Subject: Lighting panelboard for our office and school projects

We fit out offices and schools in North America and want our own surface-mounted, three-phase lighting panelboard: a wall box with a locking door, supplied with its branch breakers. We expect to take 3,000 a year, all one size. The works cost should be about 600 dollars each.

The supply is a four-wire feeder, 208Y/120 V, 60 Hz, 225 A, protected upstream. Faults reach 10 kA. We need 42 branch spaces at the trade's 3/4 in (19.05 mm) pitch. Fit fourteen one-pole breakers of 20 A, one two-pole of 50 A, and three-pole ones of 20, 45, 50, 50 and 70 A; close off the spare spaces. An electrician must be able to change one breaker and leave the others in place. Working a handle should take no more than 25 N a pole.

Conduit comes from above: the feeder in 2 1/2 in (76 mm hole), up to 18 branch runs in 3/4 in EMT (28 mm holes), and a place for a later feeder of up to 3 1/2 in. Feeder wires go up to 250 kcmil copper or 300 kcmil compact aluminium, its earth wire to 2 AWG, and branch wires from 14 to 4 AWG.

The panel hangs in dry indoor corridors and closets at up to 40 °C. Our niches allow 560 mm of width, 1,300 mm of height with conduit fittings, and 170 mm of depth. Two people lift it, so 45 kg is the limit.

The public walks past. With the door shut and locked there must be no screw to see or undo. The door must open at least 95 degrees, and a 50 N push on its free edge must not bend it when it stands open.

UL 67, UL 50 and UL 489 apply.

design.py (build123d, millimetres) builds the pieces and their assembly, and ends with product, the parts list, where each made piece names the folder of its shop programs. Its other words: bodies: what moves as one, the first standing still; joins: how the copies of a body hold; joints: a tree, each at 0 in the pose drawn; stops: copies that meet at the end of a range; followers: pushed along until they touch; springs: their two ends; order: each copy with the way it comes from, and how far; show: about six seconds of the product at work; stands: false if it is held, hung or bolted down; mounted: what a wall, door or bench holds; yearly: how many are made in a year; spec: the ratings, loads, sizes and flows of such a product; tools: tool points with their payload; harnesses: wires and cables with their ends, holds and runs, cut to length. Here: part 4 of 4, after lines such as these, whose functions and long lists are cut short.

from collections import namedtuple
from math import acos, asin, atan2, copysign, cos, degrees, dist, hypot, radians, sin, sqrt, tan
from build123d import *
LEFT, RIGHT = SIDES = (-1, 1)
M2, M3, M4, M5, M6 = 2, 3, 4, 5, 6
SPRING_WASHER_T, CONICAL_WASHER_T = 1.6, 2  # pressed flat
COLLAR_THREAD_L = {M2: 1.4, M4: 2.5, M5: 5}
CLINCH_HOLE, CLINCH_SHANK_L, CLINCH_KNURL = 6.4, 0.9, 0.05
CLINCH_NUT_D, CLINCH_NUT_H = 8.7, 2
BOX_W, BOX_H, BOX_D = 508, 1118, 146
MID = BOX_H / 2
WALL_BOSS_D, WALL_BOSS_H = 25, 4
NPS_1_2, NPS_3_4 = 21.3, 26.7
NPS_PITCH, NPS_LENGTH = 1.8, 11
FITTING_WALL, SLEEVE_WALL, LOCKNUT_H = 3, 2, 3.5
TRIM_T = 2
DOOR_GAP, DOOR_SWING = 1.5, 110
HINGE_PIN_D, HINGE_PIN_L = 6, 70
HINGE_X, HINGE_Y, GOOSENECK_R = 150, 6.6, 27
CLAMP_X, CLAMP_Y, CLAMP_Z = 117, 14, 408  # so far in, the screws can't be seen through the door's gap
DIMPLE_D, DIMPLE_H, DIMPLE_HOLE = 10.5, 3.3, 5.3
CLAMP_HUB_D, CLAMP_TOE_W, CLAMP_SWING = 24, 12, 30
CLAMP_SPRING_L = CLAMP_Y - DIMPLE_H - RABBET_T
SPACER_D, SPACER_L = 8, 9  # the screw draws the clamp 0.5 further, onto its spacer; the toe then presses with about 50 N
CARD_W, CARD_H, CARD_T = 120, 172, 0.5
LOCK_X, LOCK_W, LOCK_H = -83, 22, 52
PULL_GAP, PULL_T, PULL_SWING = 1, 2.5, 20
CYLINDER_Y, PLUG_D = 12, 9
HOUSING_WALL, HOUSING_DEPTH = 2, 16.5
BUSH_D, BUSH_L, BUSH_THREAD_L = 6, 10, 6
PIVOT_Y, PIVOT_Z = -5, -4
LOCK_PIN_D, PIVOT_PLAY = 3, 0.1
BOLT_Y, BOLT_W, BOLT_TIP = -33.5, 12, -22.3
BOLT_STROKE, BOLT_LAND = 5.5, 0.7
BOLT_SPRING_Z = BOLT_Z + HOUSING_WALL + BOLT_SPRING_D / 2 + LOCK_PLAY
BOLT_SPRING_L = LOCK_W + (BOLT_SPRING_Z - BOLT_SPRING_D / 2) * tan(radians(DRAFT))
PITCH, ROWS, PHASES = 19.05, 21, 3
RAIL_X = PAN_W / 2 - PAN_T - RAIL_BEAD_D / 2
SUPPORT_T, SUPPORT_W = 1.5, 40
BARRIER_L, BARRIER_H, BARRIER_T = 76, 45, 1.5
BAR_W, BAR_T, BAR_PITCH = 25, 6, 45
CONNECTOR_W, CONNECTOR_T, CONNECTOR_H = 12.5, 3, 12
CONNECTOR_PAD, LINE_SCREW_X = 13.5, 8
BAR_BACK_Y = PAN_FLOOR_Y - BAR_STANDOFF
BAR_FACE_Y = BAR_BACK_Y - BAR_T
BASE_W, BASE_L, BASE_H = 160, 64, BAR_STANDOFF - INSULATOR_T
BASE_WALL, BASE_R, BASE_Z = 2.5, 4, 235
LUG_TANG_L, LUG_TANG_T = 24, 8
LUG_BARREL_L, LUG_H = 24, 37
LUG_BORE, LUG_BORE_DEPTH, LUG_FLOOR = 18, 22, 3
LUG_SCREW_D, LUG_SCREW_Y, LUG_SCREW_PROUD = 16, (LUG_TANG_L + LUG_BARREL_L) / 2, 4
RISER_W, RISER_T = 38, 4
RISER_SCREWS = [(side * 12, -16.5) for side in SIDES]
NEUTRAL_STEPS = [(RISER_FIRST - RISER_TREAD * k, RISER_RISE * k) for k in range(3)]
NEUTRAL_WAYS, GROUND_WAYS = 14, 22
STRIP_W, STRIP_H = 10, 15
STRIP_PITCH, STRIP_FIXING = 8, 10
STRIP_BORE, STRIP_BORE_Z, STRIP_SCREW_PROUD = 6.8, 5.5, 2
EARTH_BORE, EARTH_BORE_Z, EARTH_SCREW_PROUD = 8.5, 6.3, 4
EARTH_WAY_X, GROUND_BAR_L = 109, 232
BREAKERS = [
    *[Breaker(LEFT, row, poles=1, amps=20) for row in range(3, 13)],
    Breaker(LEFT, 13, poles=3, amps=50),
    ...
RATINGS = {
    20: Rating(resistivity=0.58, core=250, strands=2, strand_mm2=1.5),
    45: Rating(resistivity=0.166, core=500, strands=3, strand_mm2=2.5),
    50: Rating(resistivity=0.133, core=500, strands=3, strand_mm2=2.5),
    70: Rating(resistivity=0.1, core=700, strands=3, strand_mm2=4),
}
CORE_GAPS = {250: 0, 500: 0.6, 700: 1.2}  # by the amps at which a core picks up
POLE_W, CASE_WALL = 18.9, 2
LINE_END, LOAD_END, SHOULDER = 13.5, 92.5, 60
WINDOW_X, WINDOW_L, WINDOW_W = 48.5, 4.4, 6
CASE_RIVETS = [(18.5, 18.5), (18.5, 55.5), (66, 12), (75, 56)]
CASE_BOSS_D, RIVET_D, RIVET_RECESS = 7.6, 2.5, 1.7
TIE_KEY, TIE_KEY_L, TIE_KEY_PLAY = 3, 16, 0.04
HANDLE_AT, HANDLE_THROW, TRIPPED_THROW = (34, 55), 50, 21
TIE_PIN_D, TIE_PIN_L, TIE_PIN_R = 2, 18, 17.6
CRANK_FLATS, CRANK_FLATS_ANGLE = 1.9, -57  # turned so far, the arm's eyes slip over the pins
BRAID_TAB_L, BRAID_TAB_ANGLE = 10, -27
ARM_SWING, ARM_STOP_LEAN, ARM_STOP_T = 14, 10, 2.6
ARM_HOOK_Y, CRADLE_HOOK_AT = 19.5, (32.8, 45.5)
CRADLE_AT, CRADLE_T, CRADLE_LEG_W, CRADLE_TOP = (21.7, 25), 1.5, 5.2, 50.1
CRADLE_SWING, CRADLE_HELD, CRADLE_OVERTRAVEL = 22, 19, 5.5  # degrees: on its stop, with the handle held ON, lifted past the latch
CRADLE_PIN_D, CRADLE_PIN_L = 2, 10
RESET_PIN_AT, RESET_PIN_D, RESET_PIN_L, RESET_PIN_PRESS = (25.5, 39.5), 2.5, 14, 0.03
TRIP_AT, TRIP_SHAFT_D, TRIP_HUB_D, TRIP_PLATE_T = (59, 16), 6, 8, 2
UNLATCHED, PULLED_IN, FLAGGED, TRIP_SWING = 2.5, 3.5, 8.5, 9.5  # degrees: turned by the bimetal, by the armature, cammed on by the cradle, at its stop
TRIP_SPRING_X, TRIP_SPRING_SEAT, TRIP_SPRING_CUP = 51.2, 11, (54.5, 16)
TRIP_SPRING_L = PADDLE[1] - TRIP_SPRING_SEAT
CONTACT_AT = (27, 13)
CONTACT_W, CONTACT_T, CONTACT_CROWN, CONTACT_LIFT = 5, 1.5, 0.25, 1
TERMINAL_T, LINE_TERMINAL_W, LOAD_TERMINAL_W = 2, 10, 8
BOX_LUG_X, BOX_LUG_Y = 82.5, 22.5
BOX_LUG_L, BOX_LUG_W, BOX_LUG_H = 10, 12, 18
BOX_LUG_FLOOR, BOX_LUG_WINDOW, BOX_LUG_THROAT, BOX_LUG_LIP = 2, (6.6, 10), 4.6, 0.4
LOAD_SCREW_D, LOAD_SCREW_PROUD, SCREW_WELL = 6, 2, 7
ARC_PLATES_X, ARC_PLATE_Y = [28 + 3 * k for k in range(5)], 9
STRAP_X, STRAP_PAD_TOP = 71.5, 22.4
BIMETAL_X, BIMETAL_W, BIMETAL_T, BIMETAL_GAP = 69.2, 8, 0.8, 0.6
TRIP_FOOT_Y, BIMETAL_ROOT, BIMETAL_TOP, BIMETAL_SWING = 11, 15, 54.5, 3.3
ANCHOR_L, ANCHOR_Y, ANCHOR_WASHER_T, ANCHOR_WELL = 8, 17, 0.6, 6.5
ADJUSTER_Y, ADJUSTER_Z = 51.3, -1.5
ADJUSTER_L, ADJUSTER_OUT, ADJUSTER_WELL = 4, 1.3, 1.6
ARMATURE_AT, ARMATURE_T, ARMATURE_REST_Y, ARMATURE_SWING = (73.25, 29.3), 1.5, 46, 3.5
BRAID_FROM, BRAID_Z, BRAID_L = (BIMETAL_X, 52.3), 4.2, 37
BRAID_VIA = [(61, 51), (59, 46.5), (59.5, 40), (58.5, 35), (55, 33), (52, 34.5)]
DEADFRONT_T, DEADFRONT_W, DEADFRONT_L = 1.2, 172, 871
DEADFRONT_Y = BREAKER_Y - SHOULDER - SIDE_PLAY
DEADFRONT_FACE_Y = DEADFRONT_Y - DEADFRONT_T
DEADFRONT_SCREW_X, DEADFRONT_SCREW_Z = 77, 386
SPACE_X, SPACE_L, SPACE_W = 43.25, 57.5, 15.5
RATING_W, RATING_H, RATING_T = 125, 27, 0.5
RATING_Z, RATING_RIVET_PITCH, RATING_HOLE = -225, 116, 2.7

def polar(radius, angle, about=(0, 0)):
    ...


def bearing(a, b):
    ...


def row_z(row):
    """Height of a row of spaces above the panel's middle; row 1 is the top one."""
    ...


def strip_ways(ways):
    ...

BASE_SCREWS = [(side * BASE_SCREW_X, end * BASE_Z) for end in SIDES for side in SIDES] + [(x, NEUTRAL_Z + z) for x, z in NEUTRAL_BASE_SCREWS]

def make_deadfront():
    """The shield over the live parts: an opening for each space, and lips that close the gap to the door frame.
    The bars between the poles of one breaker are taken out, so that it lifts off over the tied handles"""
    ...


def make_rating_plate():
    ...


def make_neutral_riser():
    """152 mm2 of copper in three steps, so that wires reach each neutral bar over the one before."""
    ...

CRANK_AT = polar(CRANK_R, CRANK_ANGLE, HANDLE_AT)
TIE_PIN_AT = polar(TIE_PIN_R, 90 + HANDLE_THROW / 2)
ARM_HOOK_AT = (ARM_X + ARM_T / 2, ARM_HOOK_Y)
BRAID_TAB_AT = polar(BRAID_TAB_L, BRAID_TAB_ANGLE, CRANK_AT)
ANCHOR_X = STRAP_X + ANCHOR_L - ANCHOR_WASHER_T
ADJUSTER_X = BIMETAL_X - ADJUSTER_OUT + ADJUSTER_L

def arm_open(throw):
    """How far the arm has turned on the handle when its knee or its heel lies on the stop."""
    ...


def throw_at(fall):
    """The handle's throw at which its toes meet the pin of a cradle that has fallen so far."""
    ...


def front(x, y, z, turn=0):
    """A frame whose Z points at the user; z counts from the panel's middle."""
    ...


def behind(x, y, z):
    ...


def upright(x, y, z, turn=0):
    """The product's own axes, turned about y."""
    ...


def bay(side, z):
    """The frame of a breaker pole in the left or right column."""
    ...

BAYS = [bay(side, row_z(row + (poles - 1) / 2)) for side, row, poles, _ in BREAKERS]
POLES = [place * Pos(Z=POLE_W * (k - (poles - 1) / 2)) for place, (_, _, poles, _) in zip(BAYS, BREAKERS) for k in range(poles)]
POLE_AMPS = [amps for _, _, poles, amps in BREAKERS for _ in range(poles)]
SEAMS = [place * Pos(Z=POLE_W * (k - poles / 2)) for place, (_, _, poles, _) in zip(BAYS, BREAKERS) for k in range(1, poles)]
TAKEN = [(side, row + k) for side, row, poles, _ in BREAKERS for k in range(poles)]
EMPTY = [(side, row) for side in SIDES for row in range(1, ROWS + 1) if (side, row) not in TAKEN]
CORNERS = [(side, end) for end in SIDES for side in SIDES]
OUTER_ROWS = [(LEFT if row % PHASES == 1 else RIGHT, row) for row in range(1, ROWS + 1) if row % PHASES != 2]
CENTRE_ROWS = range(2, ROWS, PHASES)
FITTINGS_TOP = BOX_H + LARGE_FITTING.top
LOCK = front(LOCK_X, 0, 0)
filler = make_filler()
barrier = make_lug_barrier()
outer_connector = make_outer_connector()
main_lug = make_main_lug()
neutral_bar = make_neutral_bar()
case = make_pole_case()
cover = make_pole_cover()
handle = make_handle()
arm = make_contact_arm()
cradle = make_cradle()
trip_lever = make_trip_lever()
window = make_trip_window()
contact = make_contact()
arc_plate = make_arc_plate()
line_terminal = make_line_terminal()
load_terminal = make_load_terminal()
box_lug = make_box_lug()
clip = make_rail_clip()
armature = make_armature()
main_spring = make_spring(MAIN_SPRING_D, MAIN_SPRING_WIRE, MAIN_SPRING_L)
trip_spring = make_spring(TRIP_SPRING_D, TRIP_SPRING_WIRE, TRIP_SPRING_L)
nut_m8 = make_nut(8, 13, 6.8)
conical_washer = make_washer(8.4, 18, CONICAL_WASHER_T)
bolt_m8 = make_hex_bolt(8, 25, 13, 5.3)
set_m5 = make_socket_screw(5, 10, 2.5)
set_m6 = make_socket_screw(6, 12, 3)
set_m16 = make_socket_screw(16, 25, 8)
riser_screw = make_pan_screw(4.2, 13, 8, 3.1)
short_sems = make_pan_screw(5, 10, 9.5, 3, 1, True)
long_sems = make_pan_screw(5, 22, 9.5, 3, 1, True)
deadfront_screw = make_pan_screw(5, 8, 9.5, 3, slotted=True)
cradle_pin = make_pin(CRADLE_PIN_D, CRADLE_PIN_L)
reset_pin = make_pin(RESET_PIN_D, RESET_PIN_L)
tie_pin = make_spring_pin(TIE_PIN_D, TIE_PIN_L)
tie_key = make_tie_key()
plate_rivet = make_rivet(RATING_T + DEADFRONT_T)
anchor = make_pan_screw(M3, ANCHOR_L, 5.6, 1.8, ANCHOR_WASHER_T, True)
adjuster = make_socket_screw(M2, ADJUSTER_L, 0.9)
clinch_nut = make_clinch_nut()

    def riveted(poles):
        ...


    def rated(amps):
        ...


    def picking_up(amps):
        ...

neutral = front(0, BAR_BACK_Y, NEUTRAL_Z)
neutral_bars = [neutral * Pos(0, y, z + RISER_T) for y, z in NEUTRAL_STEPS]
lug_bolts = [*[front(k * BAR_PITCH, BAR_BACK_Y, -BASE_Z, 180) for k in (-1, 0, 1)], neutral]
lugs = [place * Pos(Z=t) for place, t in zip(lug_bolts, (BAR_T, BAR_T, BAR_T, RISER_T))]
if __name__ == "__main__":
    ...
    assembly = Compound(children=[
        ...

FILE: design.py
        *[front(0, BAR_FACE_Y, row_z(row), 90 - 90 * side) * outer_connector for side, row in OUTER_ROWS],  # Outer connector
        *[front(side * BAR_PITCH, BAR_FACE_Y - CONNECTOR_T, row_z(row)) * short_sems for side, row in OUTER_ROWS],  # Outer screw
        *[place * main_lug for place in lugs],  # Main lug
        *[place * Rot(X=180) * bolt_m8 for place in lug_bolts],  # Lug bolt
        *[place * Pos(Z=LUG_TANG_T) * conical_washer for place in lugs],  # Lug washer
        *[place * Pos(Z=LUG_TANG_T + CONICAL_WASHER_T) * nut_m8 for place in lugs],  # Lug nut
        *[place * Pos(0, LUG_SCREW_Y, LUG_H + LUG_SCREW_PROUD) * set_m16 for place in lugs],  # Feeder screw
        *[front(side * BAR_PITCH / 2, BAR_BACK_Y - BARRIER_H / 2, (BASE_L - BARRIER_L) / 2 - BASE_Z) * Rot(Y=90) * barrier for side in SIDES],  # Lug barrier
        neutral * make_neutral_riser(),  # Neutral riser-1
        *[neutral * Pos(x, y, RISER_T) * riser_screw for x, y in RISER_SCREWS],  # Riser screw
        *[place * neutral_bar for place in neutral_bars],  # Neutral bar
        *[place * Pos(side * STRIP_FIXING, 0, STRIP_H) * long_sems for place in neutral_bars for side in SIDES],  # Neutral bar screw
        *[place * Pos(x, 0, STRIP_H + STRIP_SCREW_PROUD) * set_m5 for place in neutral_bars for x in strip_ways(NEUTRAL_WAYS)],  # Neutral screw
        upright(0, DEADFRONT_Y, 0) * make_deadfront(),  # Deadfront-1
        *[behind(side * DEADFRONT_SCREW_X, DEADFRONT_Y + SUPPORT_T, end * DEADFRONT_SCREW_Z) * clinch_nut for side, end in CORNERS],  # Support nut
        *[front(side * DEADFRONT_SCREW_X, DEADFRONT_FACE_Y, end * DEADFRONT_SCREW_Z) * deadfront_screw for side, end in CORNERS],  # Deadfront screw
        *[upright(side * SPACE_X, DEADFRONT_FACE_Y, row_z(row)) * filler for side, row in EMPTY],  # Filler
        front(0, DEADFRONT_FACE_Y, RATING_Z) * make_rating_plate(),  # Rating plate-1
        *[front(side * RATING_RIVET_PITCH / 2, DEADFRONT_FACE_Y - RATING_T, RATING_Z) * plate_rivet for side in SIDES],  # Plate rivet

        *[pole * case for pole in POLES],  # Pole case
        *[pole * cover for pole in POLES],  # Pole cover
        *[pole * Pos(HANDLE_AT) * handle for pole in POLES],  # Handle
        *[pole * arm for pole in POLES],  # Contact arm
        *[pole * Pos(CONTACT_AT) * Pos(Y=CONTACT_LIFT) * contact for pole in POLES],  # Moving contact
        *[pole * Pos(CONTACT_AT) * Rot(Z=180) * contact for pole in POLES],  # Fixed contact
        *[pole * Pos(CRADLE_AT) * cradle for pole in POLES],  # Cradle
        *[pole * Pos(*CRADLE_AT, -CRADLE_PIN_L / 2) * cradle_pin for pole in POLES],  # Cradle pin
        *[pole * Pos(*RESET_PIN_AT, -RESET_PIN_L / 2) * reset_pin for pole in POLES],  # Reset pin
        *[pole * Pos(ARM_HOOK_AT) * Rot(Z=bearing(ARM_HOOK_AT, CRADLE_HOOK_AT)) * Rot(Y=90) * main_spring for pole in POLES],  # Main spring
        *[pole * Pos(TRIP_AT) * trip_lever for pole in POLES],  # Trip lever
        *[pole * Pos(TRIP_SPRING_X, TRIP_SPRING_SEAT) * Rot(X=-90) * trip_spring for pole in POLES],  # Trip spring
        *[pole * Pos(WINDOW_X, SHOULDER) * window for pole in POLES],  # Trip window
        *[pole * line_terminal for pole in POLES],  # Line terminal
        *[pole * load_terminal for pole in POLES],  # Load terminal
        *rated(20),  # Bimetal 20 A
        *rated(45),  # Bimetal 45 A
        *rated(50),  # Bimetal 50 A
        *rated(70),  # Bimetal 70 A
        *picking_up(250),  # Magnet core 250 A
        *picking_up(500),  # Magnet core 500 A
        *picking_up(700),  # Magnet core 700 A
        *[pole * Pos(ARMATURE_AT) * armature for pole in POLES],  # Armature
        *[pole * Pos(ANCHOR_X, ANCHOR_Y) * Rot(Y=90) * anchor for pole in POLES],  # Anchor screw
        *[pole * Pos(ADJUSTER_X, ADJUSTER_Y, ADJUSTER_Z) * Rot(Y=90) * adjuster for pole in POLES],  # Calibrating screw
        *[pole * Pos(x, ARC_PLATE_Y) * arc_plate for pole in POLES for x in ARC_PLATES_X],  # Arc plate
        *[pole * Pos(BOX_LUG_X, BOX_LUG_Y) * box_lug for pole in POLES],  # Box lug

        *[pole * Pos(BOX_LUG_X, BOX_LUG_Y + BOX_LUG_H + LOAD_SCREW_PROUD) * Rot(X=-90) * set_m6 for pole in POLES],  # Load screw
        *[pole * Pos(RAIL_X, 0) * clip for pole in POLES],  # Rail clip
        *[bay(side, row_z(row)) * Pos(LINE_SCREW_X, TERMINAL_T) * Rot(X=-90) * short_sems for side, row in TAKEN],  # Line screw
        *[seam * Pos(HANDLE_AT) * Pos(TIE_PIN_AT) * tie_pin for seam in SEAMS],  # Handle tie
        *[seam * Pos(TRIP_AT) * tie_key for seam in SEAMS],  # Trip key
        *riveted(1),  # One-pole rivet
        *riveted(2),  # Two-pole rivet
        *riveted(3),  # Three-pole rivet
    ])


# ---- Product
GREY, INNER_GREY, BLACK, TIN, BRONZE = "#9b9a92 paint", "#8f9aa0 paint", "black plastic", "tin", "#6b5a46 paint"
GALVANISED, STEEL, STRONG_STEEL = "galvanised steel DX51D", "steel DC01", "structural steel S355"
COPPER, ALUMINIUM, POLYESTER = "copper ETP", "aluminium 6061-T6", "PBT-GF30 V0"


def made(material, finish, *names, **more):
    return {name: {"folder": name.lower().replace(" ", "_").replace("-", "_"), "material": material, "finish": finish, **more} for name in names}


def bought(what, *names, **more):
    return {name: {"bought": what, **more} for name in names}


def thread(d, pitch, start, end, male=False):
    return {"male": male, "d": d, "pitch": pitch, "from": list(start), "to": list(end)}


def shank(d, pitch, length):
    return [thread(d, pitch, (0, 0, 0), (0, 0, -length), True)]


def tapped_m5(places):
    return [thread(5, 0.8, (x, y, top), (x, y, top - depth)) for x, y, top, depth in places]


def copies(name, count, first=1):
    return [f"{name}-{k}" for k in range(first, first + count)]


def point(place, at, z=0):
    return list((place * Pos(*at, z)).position)


def way(place, *along):
    return list((place * Pos(*along)).position - place.position)


def put(names, along, travel=30):
    return {"put": [names] if isinstance(names, str) else names, "from": list(along), "travel": travel}


def hinge(name, on, at, axis, limits=None, **more):
    return {"name": name, "type": "hinge", "on": on, "moves": name, "at": at, "axis": axis, **({"range": limits} if limits else {}), **more}


FROM_FRONT, FROM_BACK, FROM_LEFT, FROM_RIGHT, FROM_ABOVE, FROM_BELOW = (0, -1, 0), (0, 1, 0), (-1, 0, 0), (1, 0, 0), (0, 0, 1), (0, 0, -1)
PLATED = {"material": "steel", "finish": "zinc steel"}
SIZE_NAMES = {1: "One-pole", 2: "Two-pole", 3: "Three-pole"}

pieces = {
    **made(GALVANISED, GREY, "Box body", "Top wall", "Bottom wall", inside="zinc steel"),
    **made(STEEL, GREY, "Trim", "Door", "Trim rest", "Trim leaf", "Card guide", "Card stop", "Lock rabbet", "Hinge rabbet", "End rabbet", "Hinge guard"),
    **made(STEEL, INNER_GREY, "Deadfront"),
    **made(GALVANISED, "zinc steel", "Pan", "Pan bracket", "Breaker rail", "Deadfront support"),
    **made(STRONG_STEEL, GREY, "Door leaf"),
    **made(STRONG_STEEL, "zinc steel", "Trim clamp"),
    **made("phenolic laminate", BLACK, "Nameplate"),
    **made("aluminium 5052-H32", "#1d2540 paint", "Rating plate"),
    **made("card", "white card", "Directory card", flexible=True),
    **made("PET", "clear", "Card cover", flexible=True),
    **made("zinc", "zinc", "Lock housing"),
    **made("zinc", "nickel", "Latch bolt"),
    **made("zinc", BRONZE, "Lock pull"),
    **made("spring steel", "steel", "Clamp spring", "Latch spring", "Main spring", "Trip spring"),
    **made("PC V0", BLACK, "Insulating sheet"),
    **made("PC V0", BLACK, "Filler", flexible=True),
    **made(POLYESTER, BLACK, "End base", "Neutral base", "Bus cover", "Handle"),
    **made("vulcanised fibre", "#9c3a32 plastic", "Lug barrier"),
    **made(COPPER, TIN, "Phase bar", threads=tapped_m5([(0, row_z(row + 1), BAR_T, BAR_T) for row in range(ROWS)])),
    **made(COPPER, TIN, "Outer connector", threads=tapped_m5([(side * LINE_SCREW_X, 0, CONNECTOR_H, COLLAR_THREAD_L[M5]) for side in SIDES])),
    **made(COPPER, TIN, "Centre connector", threads=tapped_m5([(side * LINE_SCREW_X, 0, CONNECTOR_H, CONNECTOR_H) for side in SIDES])),
    **made(COPPER, TIN, "Neutral riser", threads=tapped_m5([(side * STRIP_FIXING, y, z + RISER_T, COLLAR_THREAD_L[M5]) for y, z in NEUTRAL_STEPS for side in SIDES])),
    **made(ALUMINIUM, TIN, "Main lug", threads=[thread(16, 2, (0, LUG_SCREW_Y, LUG_H), (0, LUG_SCREW_Y, LUG_FLOOR + LUG_BORE / 2))]),
    **made(ALUMINIUM, TIN, "Neutral bar", threads=tapped_m5([(x, 0, STRIP_H, STRIP_H - STRIP_BORE_Z) for x in strip_ways(NEUTRAL_WAYS)])),
    **made(ALUMINIUM, TIN, "Ground bar", threads=tapped_m5([(x, 0, STRIP_H, STRIP_H - STRIP_BORE_Z) for x in strip_ways(GROUND_WAYS)])
           + [thread(M6, 1, (side * EARTH_WAY_X, 0, STRIP_H), (side * EARTH_WAY_X, 0, EARTH_BORE_Z)) for side in SIDES]),
    **made("bakelite", BLACK, "Pole case", "Pole cover"),
    **made(POLYESTER, "#e0401c plastic", "Trip lever"),
    **made("PC V0", "clear", "Trip window"),
    **made(COPPER, "copper", "Contact arm"),
    **made(COPPER, TIN, "Line terminal"),
    **made(COPPER, TIN, "Load terminal", threads=[thread(M3, 0.5, (STRAP_X + TERMINAL_T, ANCHOR_Y, 0), (STRAP_X, ANCHOR_Y, 0))]),
    **made("silver contact AgSnO2", "silver", "Moving contact", "Fixed contact", folder="contact"),
    **made(STEEL, "zinc steel", "Lock cam", "Cradle", "Armature", "Arc plate"),
    **made(STEEL, "black paint", *[f"Magnet core {amps} A" for amps in CORE_GAPS]),
    **made("bimetal strip steel", "steel", *[f"Bimetal {amps} A" for amps in RATINGS], flexible=True,
           threads=[thread(M2, 0.4, (BIMETAL_X, ADJUSTER_Y, ADJUSTER_Z), (BIMETAL_X + COLLAR_THREAD_L[M2], ADJUSTER_Y, ADJUSTER_Z))]),
    **made("spring steel", "blackened steel", "Rail clip", flexible=True),
    **made("stainless spring steel", GREY, "Trim catch", flexible=True),
    **made(ALUMINIUM, TIN, "Box lug", threads=[thread(6, 1, (0, BOX_LUG_H, 0), (0, BOX_LUG_FLOOR + BOX_LUG_WINDOW[1], 0))]),

    **bought("liquid-tight conduit connector 1/2 in", "Small connector body", material="zinc", finish="zinc", grams=45, threads=shank(NPS_1_2, NPS_PITCH, NPS_LENGTH)),
    **bought("liquid-tight conduit connector 1/2 in", "Small connector nut", material="PA6", finish="#e4ded8 plastic", grams=6),
    **bought("liquid-tight conduit connector 3/4 in", "Large connector body", material="zinc", finish="zinc", grams=80, threads=shank(NPS_3_4, NPS_PITCH, NPS_LENGTH)),
    **bought("liquid-tight conduit connector 3/4 in", "Large connector nut", material="PA6", finish="#e4ded8 plastic", grams=11),
    **bought("EMT compression connector 3/4 in", "Conduit connector", **PLATED, grams=65, threads=shank(NPS_3_4, NPS_PITCH, NPS_LENGTH)),
    **bought("snap-in knockout plug 3/4 in", "Knockout plug", material="steel", finish="#d8d4cc paint", grams=5, flexible=True),
    **bought("conduit locknut 1/2 in", "Small locknut", **PLATED, grams=6, threads=[thread(NPS_1_2, NPS_PITCH, (0, 0, 0), (0, 0, LOCKNUT_H))]),
    **bought("conduit locknut 3/4 in", "Large locknut", **PLATED, grams=9, threads=[thread(NPS_3_4, NPS_PITCH, (0, 0, 0), (0, 0, LOCKNUT_H))]),
    **bought("wafer lock cylinder 12 mm", "Cylinder shell", material="brass", finish=BRONZE, grams=6),
    **bought("wafer lock cylinder 12 mm", "Cylinder plug", material="brass", finish=BRONZE, grams=6, threads=[thread(3, 0.5, (0, 0, -13.5), (0, 0, -7.7))]),
    **bought("ISO7045 M3x5", "Cam screw"),
    **bought("tapped weld stud ISO 13918 IT M4x10", "Lock stud", material="steel", finish="steel", grams=2,
             threads=[thread(M4, 0.7, (0, 0, BUSH_L), (0, 0, BUSH_L - BUSH_THREAD_L))]),
    **bought("slotted pan screw ISO 1580 M4x6", "Lock screw", **PLATED, grams=1.3, threads=shank(M4, 0.7, 6)),
    **bought("slotted pan screw ISO 1580 M5x25", "Clamp screw", **PLATED, grams=4.6, threads=shank(5, 0.8, 25)),
    **bought("slotted pan screw ISO 1580 M5x8", "Deadfront screw", **PLATED, grams=2.6, threads=shank(5, 0.8, 8)),
    **bought(f"slotted pan screw with captive conical washer M3x{ANCHOR_L}", "Anchor screw", **PLATED, grams=0.8, threads=shank(M3, 0.5, ANCHOR_L - ANCHOR_WASHER_T)),
    **bought("slotted pan screw with captive conical washer M4x8", "Rail screw", "Support screw", **PLATED, grams=1.7, threads=shank(M4, 0.7, 7.2)),
    **bought("slotted pan screw with captive conical washer M4x20", "Base screw", **PLATED, grams=2.6, threads=shank(M4, 0.7, 19.2)),
    **bought("slotted pan screw with captive conical washer M5x10", "Outer screw", "Line screw", **PLATED, grams=3, threads=shank(5, 0.8, 9)),
    **bought("slotted pan screw with captive conical washer M5x22", "Neutral bar screw", **PLATED, grams=4.7, threads=shank(5, 0.8, 21)),
    **bought("STUD M6x25", "Interior stud"),
    **bought("STUD M5x25", "Earth stud"),
    **bought("CLINCH M5", "Support nut"),
    **bought("self-clinching prevailing-torque locknut M5", "Clamp nut", **PLATED, grams=0.8, threads=[thread(5, 0.8, (0, 0, -CLINCH_SHANK_L), (0, 0, CLINCH_NUT_H))]),
    **bought("ISO4032 M5", "Earth nut"),
    **bought("ISO4032 M6", "Elevating nut", "Interior nut", "Bracket nut"),
    **bought("ISO4032 M8", "Lug nut"),
    **bought("ISO7089 M6", "Interior washer"),
    **bought("conical spring washer DIN 6796 8.4x18x2", "Lug washer", **PLATED, grams=3.1),
    **bought("spring lock washer DIN 7980 5.1x8.8x1.6", "Earth washer", "Centre washer", **PLATED, grams=0.4),
    **bought(f"round spacer 5.3x{SPACER_D}x{SPACER_L}", "Clamp spacer", **PLATED, grams=2),
    **bought("ISO4017 M6x10", "Bracket bolt"),
    **bought("ISO4017 M8x25", "Lug bolt"),
    **bought("ISO4762 M5x12", "Centre screw"),
    **bought(f"ISO4026 M2x{ADJUSTER_L}", "Calibrating screw"),
    **bought("ISO4026 M5x10", "Ground screw", "Neutral screw"),
    **bought("ISO4026 M6x12", "Load screw", "Feeder earth screw"),
    **bought("ISO4026 M16x25", "Feeder screw"),
    **bought("TAPPING 4.2x13", "Riser screw"),
    **bought("TAPPING 4.2x16", "Bar screw"),
    **bought(f"ISO2338 {HINGE_PIN_D}x{HINGE_PIN_L}", "Hinge pin"),
    **bought(f"ISO2338 {LOCK_PIN_D}x{LOCK_W + 2 * HOUSING_WALL}", "Lock pin"),
    **bought(f"RIVET {RIVET_D}x{RATING_T + DEADFRONT_T:g}", "Plate rivet"),
    **bought(f"ISO2338 {CRADLE_PIN_D}x{CRADLE_PIN_L}", "Cradle pin"),
    **bought(f"hardened dowel pin ISO 8734 {RESET_PIN_D}x{RESET_PIN_L}", "Reset pin", material="steel", finish="steel", grams=0.5),
    **bought(f"coiled spring pin ISO 8750 {TIE_PIN_D}x{TIE_PIN_L}", "Handle tie", material="spring steel", finish="blackened steel", grams=0.3),
    **bought(f"parallel key DIN 6885 B {TIE_KEY}x{TIE_KEY}x{TIE_KEY_L}", "Trip key", material="steel", finish="steel", grams=1.1),
    **{f"{name} rivet": {"bought": f"semi-tubular rivet DIN 6791 {RIVET_D}x{round(poles * POLE_W - 2)}", "material": "brass", "finish": "brass", "grams": 0.8 * poles, "set": True}
       for poles, name in SIZE_NAMES.items()},
}

RABBETS = ["Lock rabbet-1", "Hinge rabbet-1", *copies("End rabbet", 2)]
ON_DOOR = [*copies("Door leaf", 2), *copies("Card guide", 4), *copies("Card stop", 2), *copies("Lock stud", 2)]
bodies = {
    "box": ["Box body-1"],
    "door": ["Door-1", *ON_DOOR, *copies("Directory card", 2), *copies("Card cover", 2), "Lock housing-1", "Lock pin-1", "Latch spring-1", *copies("Lock screw", 2)],
    "pull": ["Lock pull-1", "Cylinder shell-1"],
    "key": ["Cylinder plug-1", "Lock cam-1", "Cam screw-1"],
    "bolt": ["Latch bolt-1"],
    **{f"clamp {k}": [f"Trim clamp-{k}", f"Clamp nut-{k}", f"Clamp spacer-{k}", f"Clamp screw-{k}"] for k in range(1, 5)},
}
# Sheet is spot welded, no nearer than 30 to a hinge notch; the door's leaves and the lock's studs are arc welded.
joins = [
    *[[wall, "Box body-1", "weld"] for wall in ("Top wall-1", "Bottom wall-1")],
    *[[stud, "Box body-1", "press"] for stud in copies("Interior stud", 4) + copies("Earth stud", 2)],
    *[[name, "Top wall-1", "snap"] for name in ["Knockout plug-1", *copies("Trim catch", 2)]],
    *[[name, "Trim-1", "weld"] for name in [*RABBETS, "Trim rest-1", *copies("Trim catch", 2), *copies("Trim leaf", 2)]],
    *[["Door-1", name, "weld"] for name in ON_DOOR],
    *[[name, "Hinge rabbet-1", "weld"] for name in copies("Hinge guard", 2)],
    *[[f"Hinge pin-{k}", f"Trim leaf-{k}", "crimp"] for k in (1, 2)],
    ["Nameplate-1", "Trim-1", "glue"],
    *[[f"{name}-{k}", f"Card stop-{k}", "rests"] for name in ("Directory card", "Card cover") for k in (1, 2)],
    ["Lock pin-1", "Lock housing-1", "press"], ["Cylinder shell-1", "Lock pull-1", "press"],
    *[[f"{nut}-{k}", f"{sheet}-{k}", "press"] for nut, sheet in (("Support nut", "Deadfront support"), ("Clamp nut", "Trim clamp")) for k in range(1, 5)],
    *[[name, "End base-1", "glue"] for name in copies("Lug barrier", 2)],
    *[[name, "Deadfront-1", "snap"] for name in copies("Filler", len(EMPTY))],
]
joints = [
    hinge("door", "box", [HINGE_X, HINGE_Y, MID], [0, 0, 1], [0, DOOR_SWING], after={"pull": PULL_SWING}, holds_by="hand"),
    hinge("pull", "door", point(LOCK, (0, PIVOT_Y), PIVOT_Z), [1, 0, 0], [0, PULL_SWING], holds_by="hand"),
    hinge("key", "pull", point(LOCK, (0, CYLINDER_Y)), [0, -1, 0], [0, 90], holds_by=["Cylinder plug-1", "Cylinder shell-1"]),
    {"name": "bolt", "type": "slide", "on": "door", "moves": "bolt", "at": point(LOCK, (0, BOLT_Y), BOLT_SPRING_Z), "axis": [1, 0, 0], "range": [0, BOLT_STROKE]},
    *[hinge(f"clamp {k}", "box", [side * CLAMP_X, DIMPLE_H, MID + end * CLAMP_Z], [0, -1, 0], [0, CLAMP_SWING], holds_by=[f"Trim clamp-{k}", "Box body-1"])
      for k, (side, end) in enumerate(CORNERS, 1)],
]
stops = [
    {"joint": "door", "at": 0, "between": ["Door-1", "Lock rabbet-1"]},
    {"joint": "door", "at": DOOR_SWING, "between": ["Door leaf-1", "Trim-1"]},
    *[{"joint": "pull", "at": at, "between": ["Lock pull-1", "Lock housing-1"]} for at in (0, PULL_SWING)],
    {"joint": "key", "at": 90, "between": ["Lock cam-1", "Lock housing-1"]},
    *[{"joint": f"clamp {k}", "at": at, "between": [f"Trim clamp-{k}", RABBETS[side > 0]]} for k, (side, _) in enumerate(CORNERS, 1) for at in (0, CLAMP_SWING)],
]
springs = [
    {"copy": "Latch spring-1", "from": ["bolt", point(LOCK, (-LOCK_W / 2, BOLT_Y), BOLT_SPRING_Z)],
     "to": ["door", point(LOCK, (BOLT_SPRING_L - LOCK_W / 2, BOLT_Y), BOLT_SPRING_Z)]},
    *[{"copy": f"Clamp spring-{k}", "from": [f"clamp {k}", [side * CLAMP_X, CLAMP_Y, MID + end * CLAMP_Z]], "to": ["box", [side * CLAMP_X, CLAMP_Y - CLAMP_SPRING_L, MID + end * CLAMP_Z]]}
      for k, (side, end) in enumerate(CORNERS, 1)],
]
followers = [{"joint": "bolt", "between": ["Latch bolt-1", "Lock pull-1"], "toward": -1}]
harnesses, breaker_steps = [], []


def trip_unit(n):
    """The copies that give pole n its rating: its bimetal and its magnet core."""
    amps, cores = POLE_AMPS[n - 1], [RATINGS[each].core for each in POLE_AMPS[:n]]
    return f"Bimetal {amps} A-{POLE_AMPS[:n].count(amps)}", f"Magnet core {cores[-1]} A-{cores.count(cores[-1])}"


def add_pole(n, breaker):
    """Enters pole n's bodies, joins, joints, springs and braid, and gives the steps that fill its cover and close it with the case."""
    pole, amps, (bimetal, core) = POLES[n - 1], POLE_AMPS[n - 1], trip_unit(n)
    rating, plates = RATINGS[amps], len(ARC_PLATES_X)
    outward, inward, up, down, across, back = (way(pole, *along) for along in ((1, 0, 0), (-1, 0, 0), (0, 1, 0), (0, -1, 0), (0, 0, 1), (0, 0, -1)))
    bodies[f"arm {n}"] = [f"Contact arm-{n}", f"Moving contact-{n}"]
    bodies[f"cradle {n}"] = [f"Cradle-{n}", f"Reset pin-{n}"]
    bodies[f"bimetal {n}"] = [bimetal, f"Calibrating screw-{n}"]
    bodies[f"armature {n}"] = [f"Armature-{n}"]
    joins.extend([f"{a}-{n}", f"{b}-{n}", "solder"] for a, b in (("Moving contact", "Contact arm"), ("Fixed contact", "Line terminal")))
    # The bimetal is projection welded at its foot, below its working length.
    joins.extend([[bimetal, f"Load terminal-{n}", "weld"], [f"Reset pin-{n}", f"Cradle-{n}", "press"]])
    joints.append(hinge(f"arm {n}", f"handle {breaker}", point(pole, CRANK_AT), across, [0, arm_open(HANDLE_THROW)]))
    # The cradle falls whatever the handle does, but reaches its own stop only once the arms are open and the handle has sprung to the middle.
    sprung = {f"handle {breaker}": TRIPPED_THROW, **{f"arm {k}": arm_open(TRIPPED_THROW) for k in poles_of(breaker)}}
    joints.append(hinge(f"cradle {n}", "box", point(pole, CRADLE_AT), back, [-CRADLE_OVERTRAVEL, CRADLE_SWING],
                        after={f"trip {breaker}": TRIP_SWING, **sprung}, holds_by=[f"Cradle-{n}", f"Trip lever-{n}"]))
    joints.append(hinge(f"bimetal {n}", "box", point(pole, (STRAP_X - BIMETAL_T / 2, BIMETAL_ROOT)), across, [0, BIMETAL_SWING],
                        after={f"trip {breaker}": UNLATCHED}, flexes=bimetal, holds_by="load"))
    joints.append(hinge(f"armature {n}", "box", point(pole, ARMATURE_AT), across, [0, ARMATURE_SWING], after={f"trip {breaker}": PULLED_IN}, holds_by="load"))
    followers.append({"joint": f"arm {n}", "between": [f"Moving contact-{n}", f"Fixed contact-{n}"], "pushed": True})
    stops.append({"joint": f"arm {n}", "at": 0, "between": [f"Moving contact-{n}", f"Fixed contact-{n}"]})
    stops.append({"joint": f"cradle {n}", "at": CRADLE_SWING, "between": [f"Cradle-{n}", f"Pole case-{n}"]})
    stops.append({"joint": f"armature {n}", "at": ARMATURE_SWING, "between": [f"Armature-{n}", core]})
    springs.append({"copy": f"Main spring-{n}", "from": [f"arm {n}", point(pole, ARM_HOOK_AT)], "to": [f"cradle {n}", point(pole, CRADLE_HOOK_AT)]})
    springs.append({"copy": f"Trip spring-{n}", "from": ["box", point(pole, (TRIP_SPRING_X, TRIP_SPRING_SEAT))],
                    "to": [f"trip {breaker}", point(pole, (TRIP_SPRING_X, TRIP_SPRING_SEAT + TRIP_SPRING_L))]})
    harnesses.append({
        "name": f"Braid {n}", "after": f"Trip spring-{n}",
        "ends": {"bimetal": {"on": bimetal, "by": "weld", "at": point(pole, BRAID_FROM, BIMETAL_W / 2), "out": inward},
                 "arm": {"on": f"Contact arm-{n}", "by": "weld", "at": point(pole, BRAID_TAB_AT, BRAID_Z), "out": way(pole, *polar(1, BRAID_TAB_ANGLE), 0)}},
        "runs": [["bimetal", BRAID_L, *[point(pole, at, BRAID_Z) for at in BRAID_VIA], "arm"]],
        "wires": [[f"Pole {n}", "bimetal.1", "arm.1", f"{rating.strand_mm2} mm2 PTFE flex orange", amps / rating.strands] for _ in range(rating.strands)],
    })
    return [
        {"group": f"line side {n}", "steps": [{"put": [f"Line terminal-{n}"]}, put(f"Fixed contact-{n}", outward, 5)]},
        {"group": f"trip unit {n}", "steps": [{"put": [f"Load terminal-{n}"]}, put(bimetal, inward, 5), put(f"Calibrating screw-{n}", outward, 10),
                                              put(f"Box lug-{n}", outward, 15), put(f"Load screw-{n}", up, 30)]},
        {"group": f"pinned cradle {n}", "steps": [{"put": [f"Cradle-{n}"]}, put(f"Reset pin-{n}", back, 10)]},
        {"group": f"toggle {n}", "steps": [{"put": [f"Contact arm-{n}"]}, put(f"Moving contact-{n}", inward, 5),
                                           put(f"Handle-{n}", inward, 30) | {"turn": {"at": point(pole, CRANK_AT), "axis": across, "angle": -CRANK_FLATS_ANGLE}},
                                           put(f"@pinned cradle {n}", inward, 40), put(f"Main spring-{n}", back, 15)]},
        {"put": [f"Pole cover-{n}"]},
        put([f"{name}-{n}" for name in ("Trip window", "Rail clip", "Cradle pin")], back, 20),
        put(f"@line side {n}", back, 20),
        put([f"@trip unit {n}", core], back, 20), put(f"Armature-{n}", back, 20),
        put([f"@toggle {n}", *copies("Arc plate", plates, plates * (n - 1) + 1)], back, 20),
        put(f"Trip spring-{n}", back, 20), put(f"Trip lever-{n}", back, 20),
        put(f"Pole case-{n}", back, 20), put(f"Anchor screw-{n}", outward, 20),
    ]


def poles_of(number):
    first = sum(breaker.poles for breaker in BREAKERS[:number - 1]) + 1
    return range(first, first + BREAKERS[number - 1].poles)


def add_breaker(number):
    """A breaker's poles are stacked with a pin between each two handles and a key between each two trip levers; it is riveted aside and pressed on its rail."""
    side, _, poles, _ = BREAKERS[number - 1]
    numbers, place = poles_of(number), BAYS[number - 1]
    first, alike, across = numbers[0], [breaker.poles for breaker in BREAKERS[:number - 1]].count(poles), way(place, 0, 0, 1)
    handle_ties, trip_keys = (copies(name, poles - 1, first - number + 1) for name in ("Handle tie", "Trip key"))
    rivets = copies(f"{SIZE_NAMES[poles]} rivet", len(CASE_RIVETS), len(CASE_RIVETS) * alike + 1)
    bodies[f"handle {number}"] = copies("Handle", poles, first) + handle_ties
    bodies[f"trip {number}"] = copies("Trip lever", poles, first) + trip_keys
    joints.append(hinge(f"handle {number}", "box", point(place, HANDLE_AT), way(place, 0, 0, -1), [0, HANDLE_THROW],
                        after={f"cradle {n}": -CRADLE_OVERTRAVEL for n in numbers}, holds_by=[f"Handle-{first}", f"Pole case-{first}"]))
    joints.append(hinge(f"trip {number}", "box", point(place, TRIP_AT), across, [0, TRIP_SWING]))
    stops.extend({"joint": f"handle {number}", "at": at, "between": [f"Handle-{first}", f"Pole case-{first}"]} for at in (0, HANDLE_THROW))
    stops.append({"joint": f"trip {number}", "at": 0, "between": [f"Trip lever-{first}", f"Armature-{first}"]})
    stops.append({"joint": f"trip {number}", "at": TRIP_SWING, "between": [f"Trip lever-{first}", f"Pole case-{first}"]})
    joins.extend([name, f"Breaker rail-{1 + (side > 0)}", "snap"] for name in copies("Rail clip", poles, first))
    joins.extend([tie, f"Handle-{n + k}", "press"] for n, tie in zip(numbers, handle_ties) for k in (0, 1))
    joins.extend([rivet, f"Pole case-{first}", "stake"] for rivet in rivets)
    steps = [*[{"group": f"pole {n}", "steps": add_pole(n, number)} for n in numbers], {"put": [f"@pole {first}"]}]
    for n, *keys in zip(numbers[1:], handle_ties, trip_keys):
        steps += [put(keys, across, 10), put(f"@pole {n}", across, 10)]
    steps.append(put(rivets, across, poles * POLE_W + 5))
    breaker_steps.extend([{"group": f"breaker {number}", "steps": steps}, put(f"@breaker {number}", FROM_FRONT, 90)])


def thrown(numbers, handle, arm, fall=0):
    return {name: angle for number in numbers for n in poles_of(number) for name, angle in ((f"handle {number}", handle), (f"arm {n}", arm), (f"cradle {n}", fall))}


def opened(numbers, throw, fall):
    return thrown(numbers, throw, arm_open(throw), fall)


for breaker_number in range(1, len(BREAKERS) + 1):
    add_breaker(breaker_number)

interior_steps = [
    {"put": ["Pan-1"]}, put("Insulating sheet-1", FROM_FRONT),
    put(copies("Pan bracket", 2), FROM_BACK), put(copies("Bracket bolt", 4), FROM_BACK), put(copies("Bracket nut", 4), FROM_FRONT),
    put(copies("Breaker rail", 2), FROM_FRONT), put(copies("Rail screw", 3), FROM_LEFT), put(copies("Rail screw", 3, 4), FROM_RIGHT),
    *[{"group": f"support {k}", "steps": [{"put": [f"Deadfront support-{k}"]}, put(f"Support nut-{k}", FROM_BACK, 100)]} for k in range(1, 5)],
    *[put(f"@support {k}", FROM_FRONT, 100) for k in range(1, 5)],
    put(copies("Support screw", 4), FROM_LEFT), put(copies("Support screw", 4, 5), FROM_RIGHT),
    put([*copies("End base", 2), "Neutral base-1"], FROM_FRONT, 110),
    put(copies("Base screw", len(BASE_SCREWS)) + copies("Lug bolt", 4), FROM_FRONT, 110),
    put(copies("Phase bar", 3), FROM_FRONT, 110), put(copies("Bar screw", 6), FROM_FRONT, 110),
    put("Neutral riser-1", FROM_FRONT, 110), put(copies("Riser screw", 2), FROM_FRONT, 110),
    put("Bus cover-1", FROM_FRONT, 110),
    put(copies("Centre connector", len(CENTRE_ROWS)) + copies("Outer connector", len(OUTER_ROWS)), FROM_FRONT, 110),
    put(copies("Centre washer", len(CENTRE_ROWS)), FROM_FRONT, 110),
    put(copies("Centre screw", len(CENTRE_ROWS)) + copies("Outer screw", len(OUTER_ROWS)), FROM_FRONT, 110),
    *[put(copies(name, 4), FROM_FRONT, 110) for name in ("Main lug", "Lug washer", "Lug nut", "Feeder screw")],
    put(copies("Lug barrier", 2), FROM_FRONT, 110), put(copies("Neutral bar", 3), FROM_FRONT, 110),
    put(copies("Neutral bar screw", 6) + copies("Neutral screw", 3 * NEUTRAL_WAYS), FROM_FRONT, 110),
    *breaker_steps,
    put(copies("Line screw", len(POLES)), FROM_FRONT, 90),
]
lock_steps = [
    {"put": ["Lock housing-1"]}, put("Latch bolt-1", FROM_FRONT), put("Latch spring-1", FROM_FRONT),
    {"group": "keyed pull", "steps": [{"put": ["Lock pull-1"]}, put(["Cylinder shell-1", "Cylinder plug-1"], FROM_FRONT), put("Lock cam-1", FROM_BACK), put("Cam screw-1", FROM_BACK)]},
    put("@keyed pull", FROM_FRONT), put("Lock pin-1", FROM_RIGHT),
]


def rabbet_steps(side):
    """An upright of the door frame with its two clamps."""
    steps = [{"put": [RABBETS[side > 0]]}]
    for end in SIDES:
        k = CORNERS.index((side, end)) + 1
        steps += [{"group": f"clamp arm {k}", "steps": [{"put": [f"Trim clamp-{k}"]}, put(f"Clamp nut-{k}", FROM_BACK)]},
                  {"put": [f"@clamp arm {k}"], "path": [[side * 20, 0, 0], [0, 60, 0]]},
                  {"group": f"sprung spacer {k}", "steps": [{"put": [f"Clamp spacer-{k}"]}, put(f"Clamp spring-{k}", FROM_FRONT)]},
                  put(f"@sprung spacer {k}", (0, 0, end), 60), put(f"Clamp screw-{k}", FROM_FRONT)]
    return steps


front_steps = [
    {"put": ["Trim-1"]}, put(["Trim rest-1", *copies("Trim catch", 2), *copies("Trim leaf", 2)], FROM_BACK),
    {"group": "door panel", "steps": [{"put": ["Door-1"]}, put(ON_DOOR, FROM_BACK)]}, put("@door panel", FROM_BACK),
    put("Hinge pin-1", FROM_ABOVE, 80), put("Hinge pin-2", FROM_BELOW, 80),
    *[step for name, side in (("lock side", LEFT), ("hinge side", RIGHT)) for step in ({"group": name, "steps": rabbet_steps(side)}, put(f"@{name}", FROM_BACK, 50))],
    put([*RABBETS[2:], *copies("Hinge guard", 2)], FROM_BACK, 50),
    {"group": "lock", "steps": lock_steps}, {"put": ["@lock"], "path": [[0, BUSH_L + 0.5, 0], [BOLT_STROKE, 0, 0], [0, 60, 0]]},
    put(copies("Lock screw", 2), FROM_BACK, 60),
    *[put(f"{name}-{k}", FROM_ABOVE, CARD_H) for k in (1, 2) for name in ("Directory card", "Card cover")],
    put("Nameplate-1", FROM_FRONT),
]
order = [
    {"put": ["Box body-1"]}, put(copies("Interior stud", 4) + copies("Earth stud", 2), FROM_BACK),
    put("Top wall-1", FROM_ABOVE), put("Bottom wall-1", FROM_BELOW),
    put(["Ground bar-1", *copies("Elevating nut", 4)], FROM_FRONT, 160), put(copies("Earth washer", 2), FROM_FRONT, 160),
    put(copies("Earth nut", 2) + copies("Ground screw", GROUND_WAYS) + copies("Feeder earth screw", 2), FROM_FRONT, 160),
    *[put([f"{size} connector body-1", f"{size} connector nut-1"], FROM_ABOVE, 60) for size in ("Large", "Small")],
    put(["Conduit connector-1", "Knockout plug-1"], FROM_ABOVE, 60),
    {"put": ["Small locknut-1", *copies("Large locknut", 2)], "path": [[0, 0, -40], [30, 0, 0], [0, -160, 0]]},
    {"group": "interior", "steps": interior_steps}, put("@interior", FROM_FRONT, 160),
    put(copies("Interior washer", 4), FROM_FRONT, 160), put(copies("Interior nut", 4), FROM_FRONT, 160),
    {"group": "shield", "steps": [{"put": ["Deadfront-1"]}, put(["Rating plate-1", *copies("Filler", len(EMPTY))], FROM_FRONT), put(copies("Plate rivet", 2), FROM_FRONT)]},
    put("@shield", FROM_FRONT, 60), put(copies("Deadfront screw", 4), FROM_FRONT, 60),
    {"group": "front", "steps": front_steps},
    put("@front", FROM_FRONT, 60),
]

COLUMNS = [[number for number, breaker in enumerate(BREAKERS, 1) if breaker.side == side] for side in SIDES]
SHORTED, OVERLOADED = TRIPPED = [column[0] for column in COLUMNS]


def faulted(share):
    return {f"armature {poles_of(SHORTED)[0]}": share * ARMATURE_SWING, f"bimetal {poles_of(OVERLOADED)[0]}": share * BIMETAL_SWING}


def tripped(angle):
    return {f"trip {number}": angle for number in TRIPPED}


product = {
    "name": "Three-phase lighting panelboard, 225 A, 42 spaces",
    "yearly": 3000,
    "pieces": pieces,
    "bodies": bodies,
    "joins": joins,
    "joints": joints,
    "stops": stops,
    "followers": followers,
    "springs": springs,
    # Supply: 208Y/120 V, 225 A from an outside feeder to the four main lugs. Phases: lug, bar, connector, line terminal, contacts, arm, braid,
    # bimetal, load terminal, box lug. Return: neutral bars, riser, lug. Feeder and branch wires are the installer's, as is the feeder's 225 A breaker or fuse.
    # Earth: ground bar, studs, box; on to pan and deadfront by their screws, to the trim by its clamps and to the door by its hinge pins, all on bare seats.
    # The neutral is insulated from the box, as in any panel behind the service entrance.
    "harnesses": harnesses,
    "order": order,
    "show": [
        {"move": {"pull": PULL_SWING}, "seconds": 0.4},
        {"move": {"door": DOOR_SWING}, "seconds": 1.3},
        {"move": {**faulted(1), f"trip {SHORTED}": PULLED_IN, f"trip {OVERLOADED}": UNLATCHED}, "seconds": 0.3},  # the latches let go
        {"move": tripped(FLAGGED), "seconds": 0.1},  # the flags show
        {"move": thrown(TRIPPED, 0, ARM_SWING, CRADLE_HELD), "seconds": 0.2},  # the cradles fall and kick the contacts open
        {"move": {**faulted(0), **opened(TRIPPED, TRIPPED_THROW, CRADLE_SWING)}, "seconds": 0.3},  # the handles spring to the middle
        *[{"move": opened(column, throw_at(0), 0), "seconds": 0.4} for column in COLUMNS],  # off
        {"move": tripped(0), "seconds": 0.2},  # the latches reset
        *[{"move": thrown(column, 0, 0), "seconds": 0.4} for column in COLUMNS],  # on
        {"move": {"door": 0}, "seconds": 1.1},
        {"move": {"pull": 0}, "seconds": 0.4},
        {"move": {"key": 90}, "seconds": 0.4},
    ],
    "stands": False,
    "mounted": ["Box body-1"],
    "spec": {
        "size": [BOX_W, TRIM_T + BOX_D + WALL_BOSS_H, FITTINGS_TOP],
        "grams": 36600,
        "volts": 208, "amps": 225, "hz": 60, "ka": 10, "watts_lost": 110, "cooling": "AN",
        "ip": "IP20",  # type 1, once conduit fills the feeder's hole and the three fittings
        "mates": [
            ["Main lug-1", "lug M8"],
            ["Lug bolt-1", "stud M8"],
            ["Top wall-1", "conduit knockouts UL 50"],
            ["Centre connector-1", "bolt-on breaker, 3/4 in pitch"],
        ],
        "swap": {"pull": list(FROM_FRONT), "grip": "Pole case-1", "release": "Line screw-1", "live": False, "tools": True},
        "work": [
            {"drive": "handle 1", "by": "finger", "out": "arm 1", "travel": ARM_SWING},
            {"drive": "pull", "by": "finger", "out": "bolt", "travel": 4},
        ],
    },
}
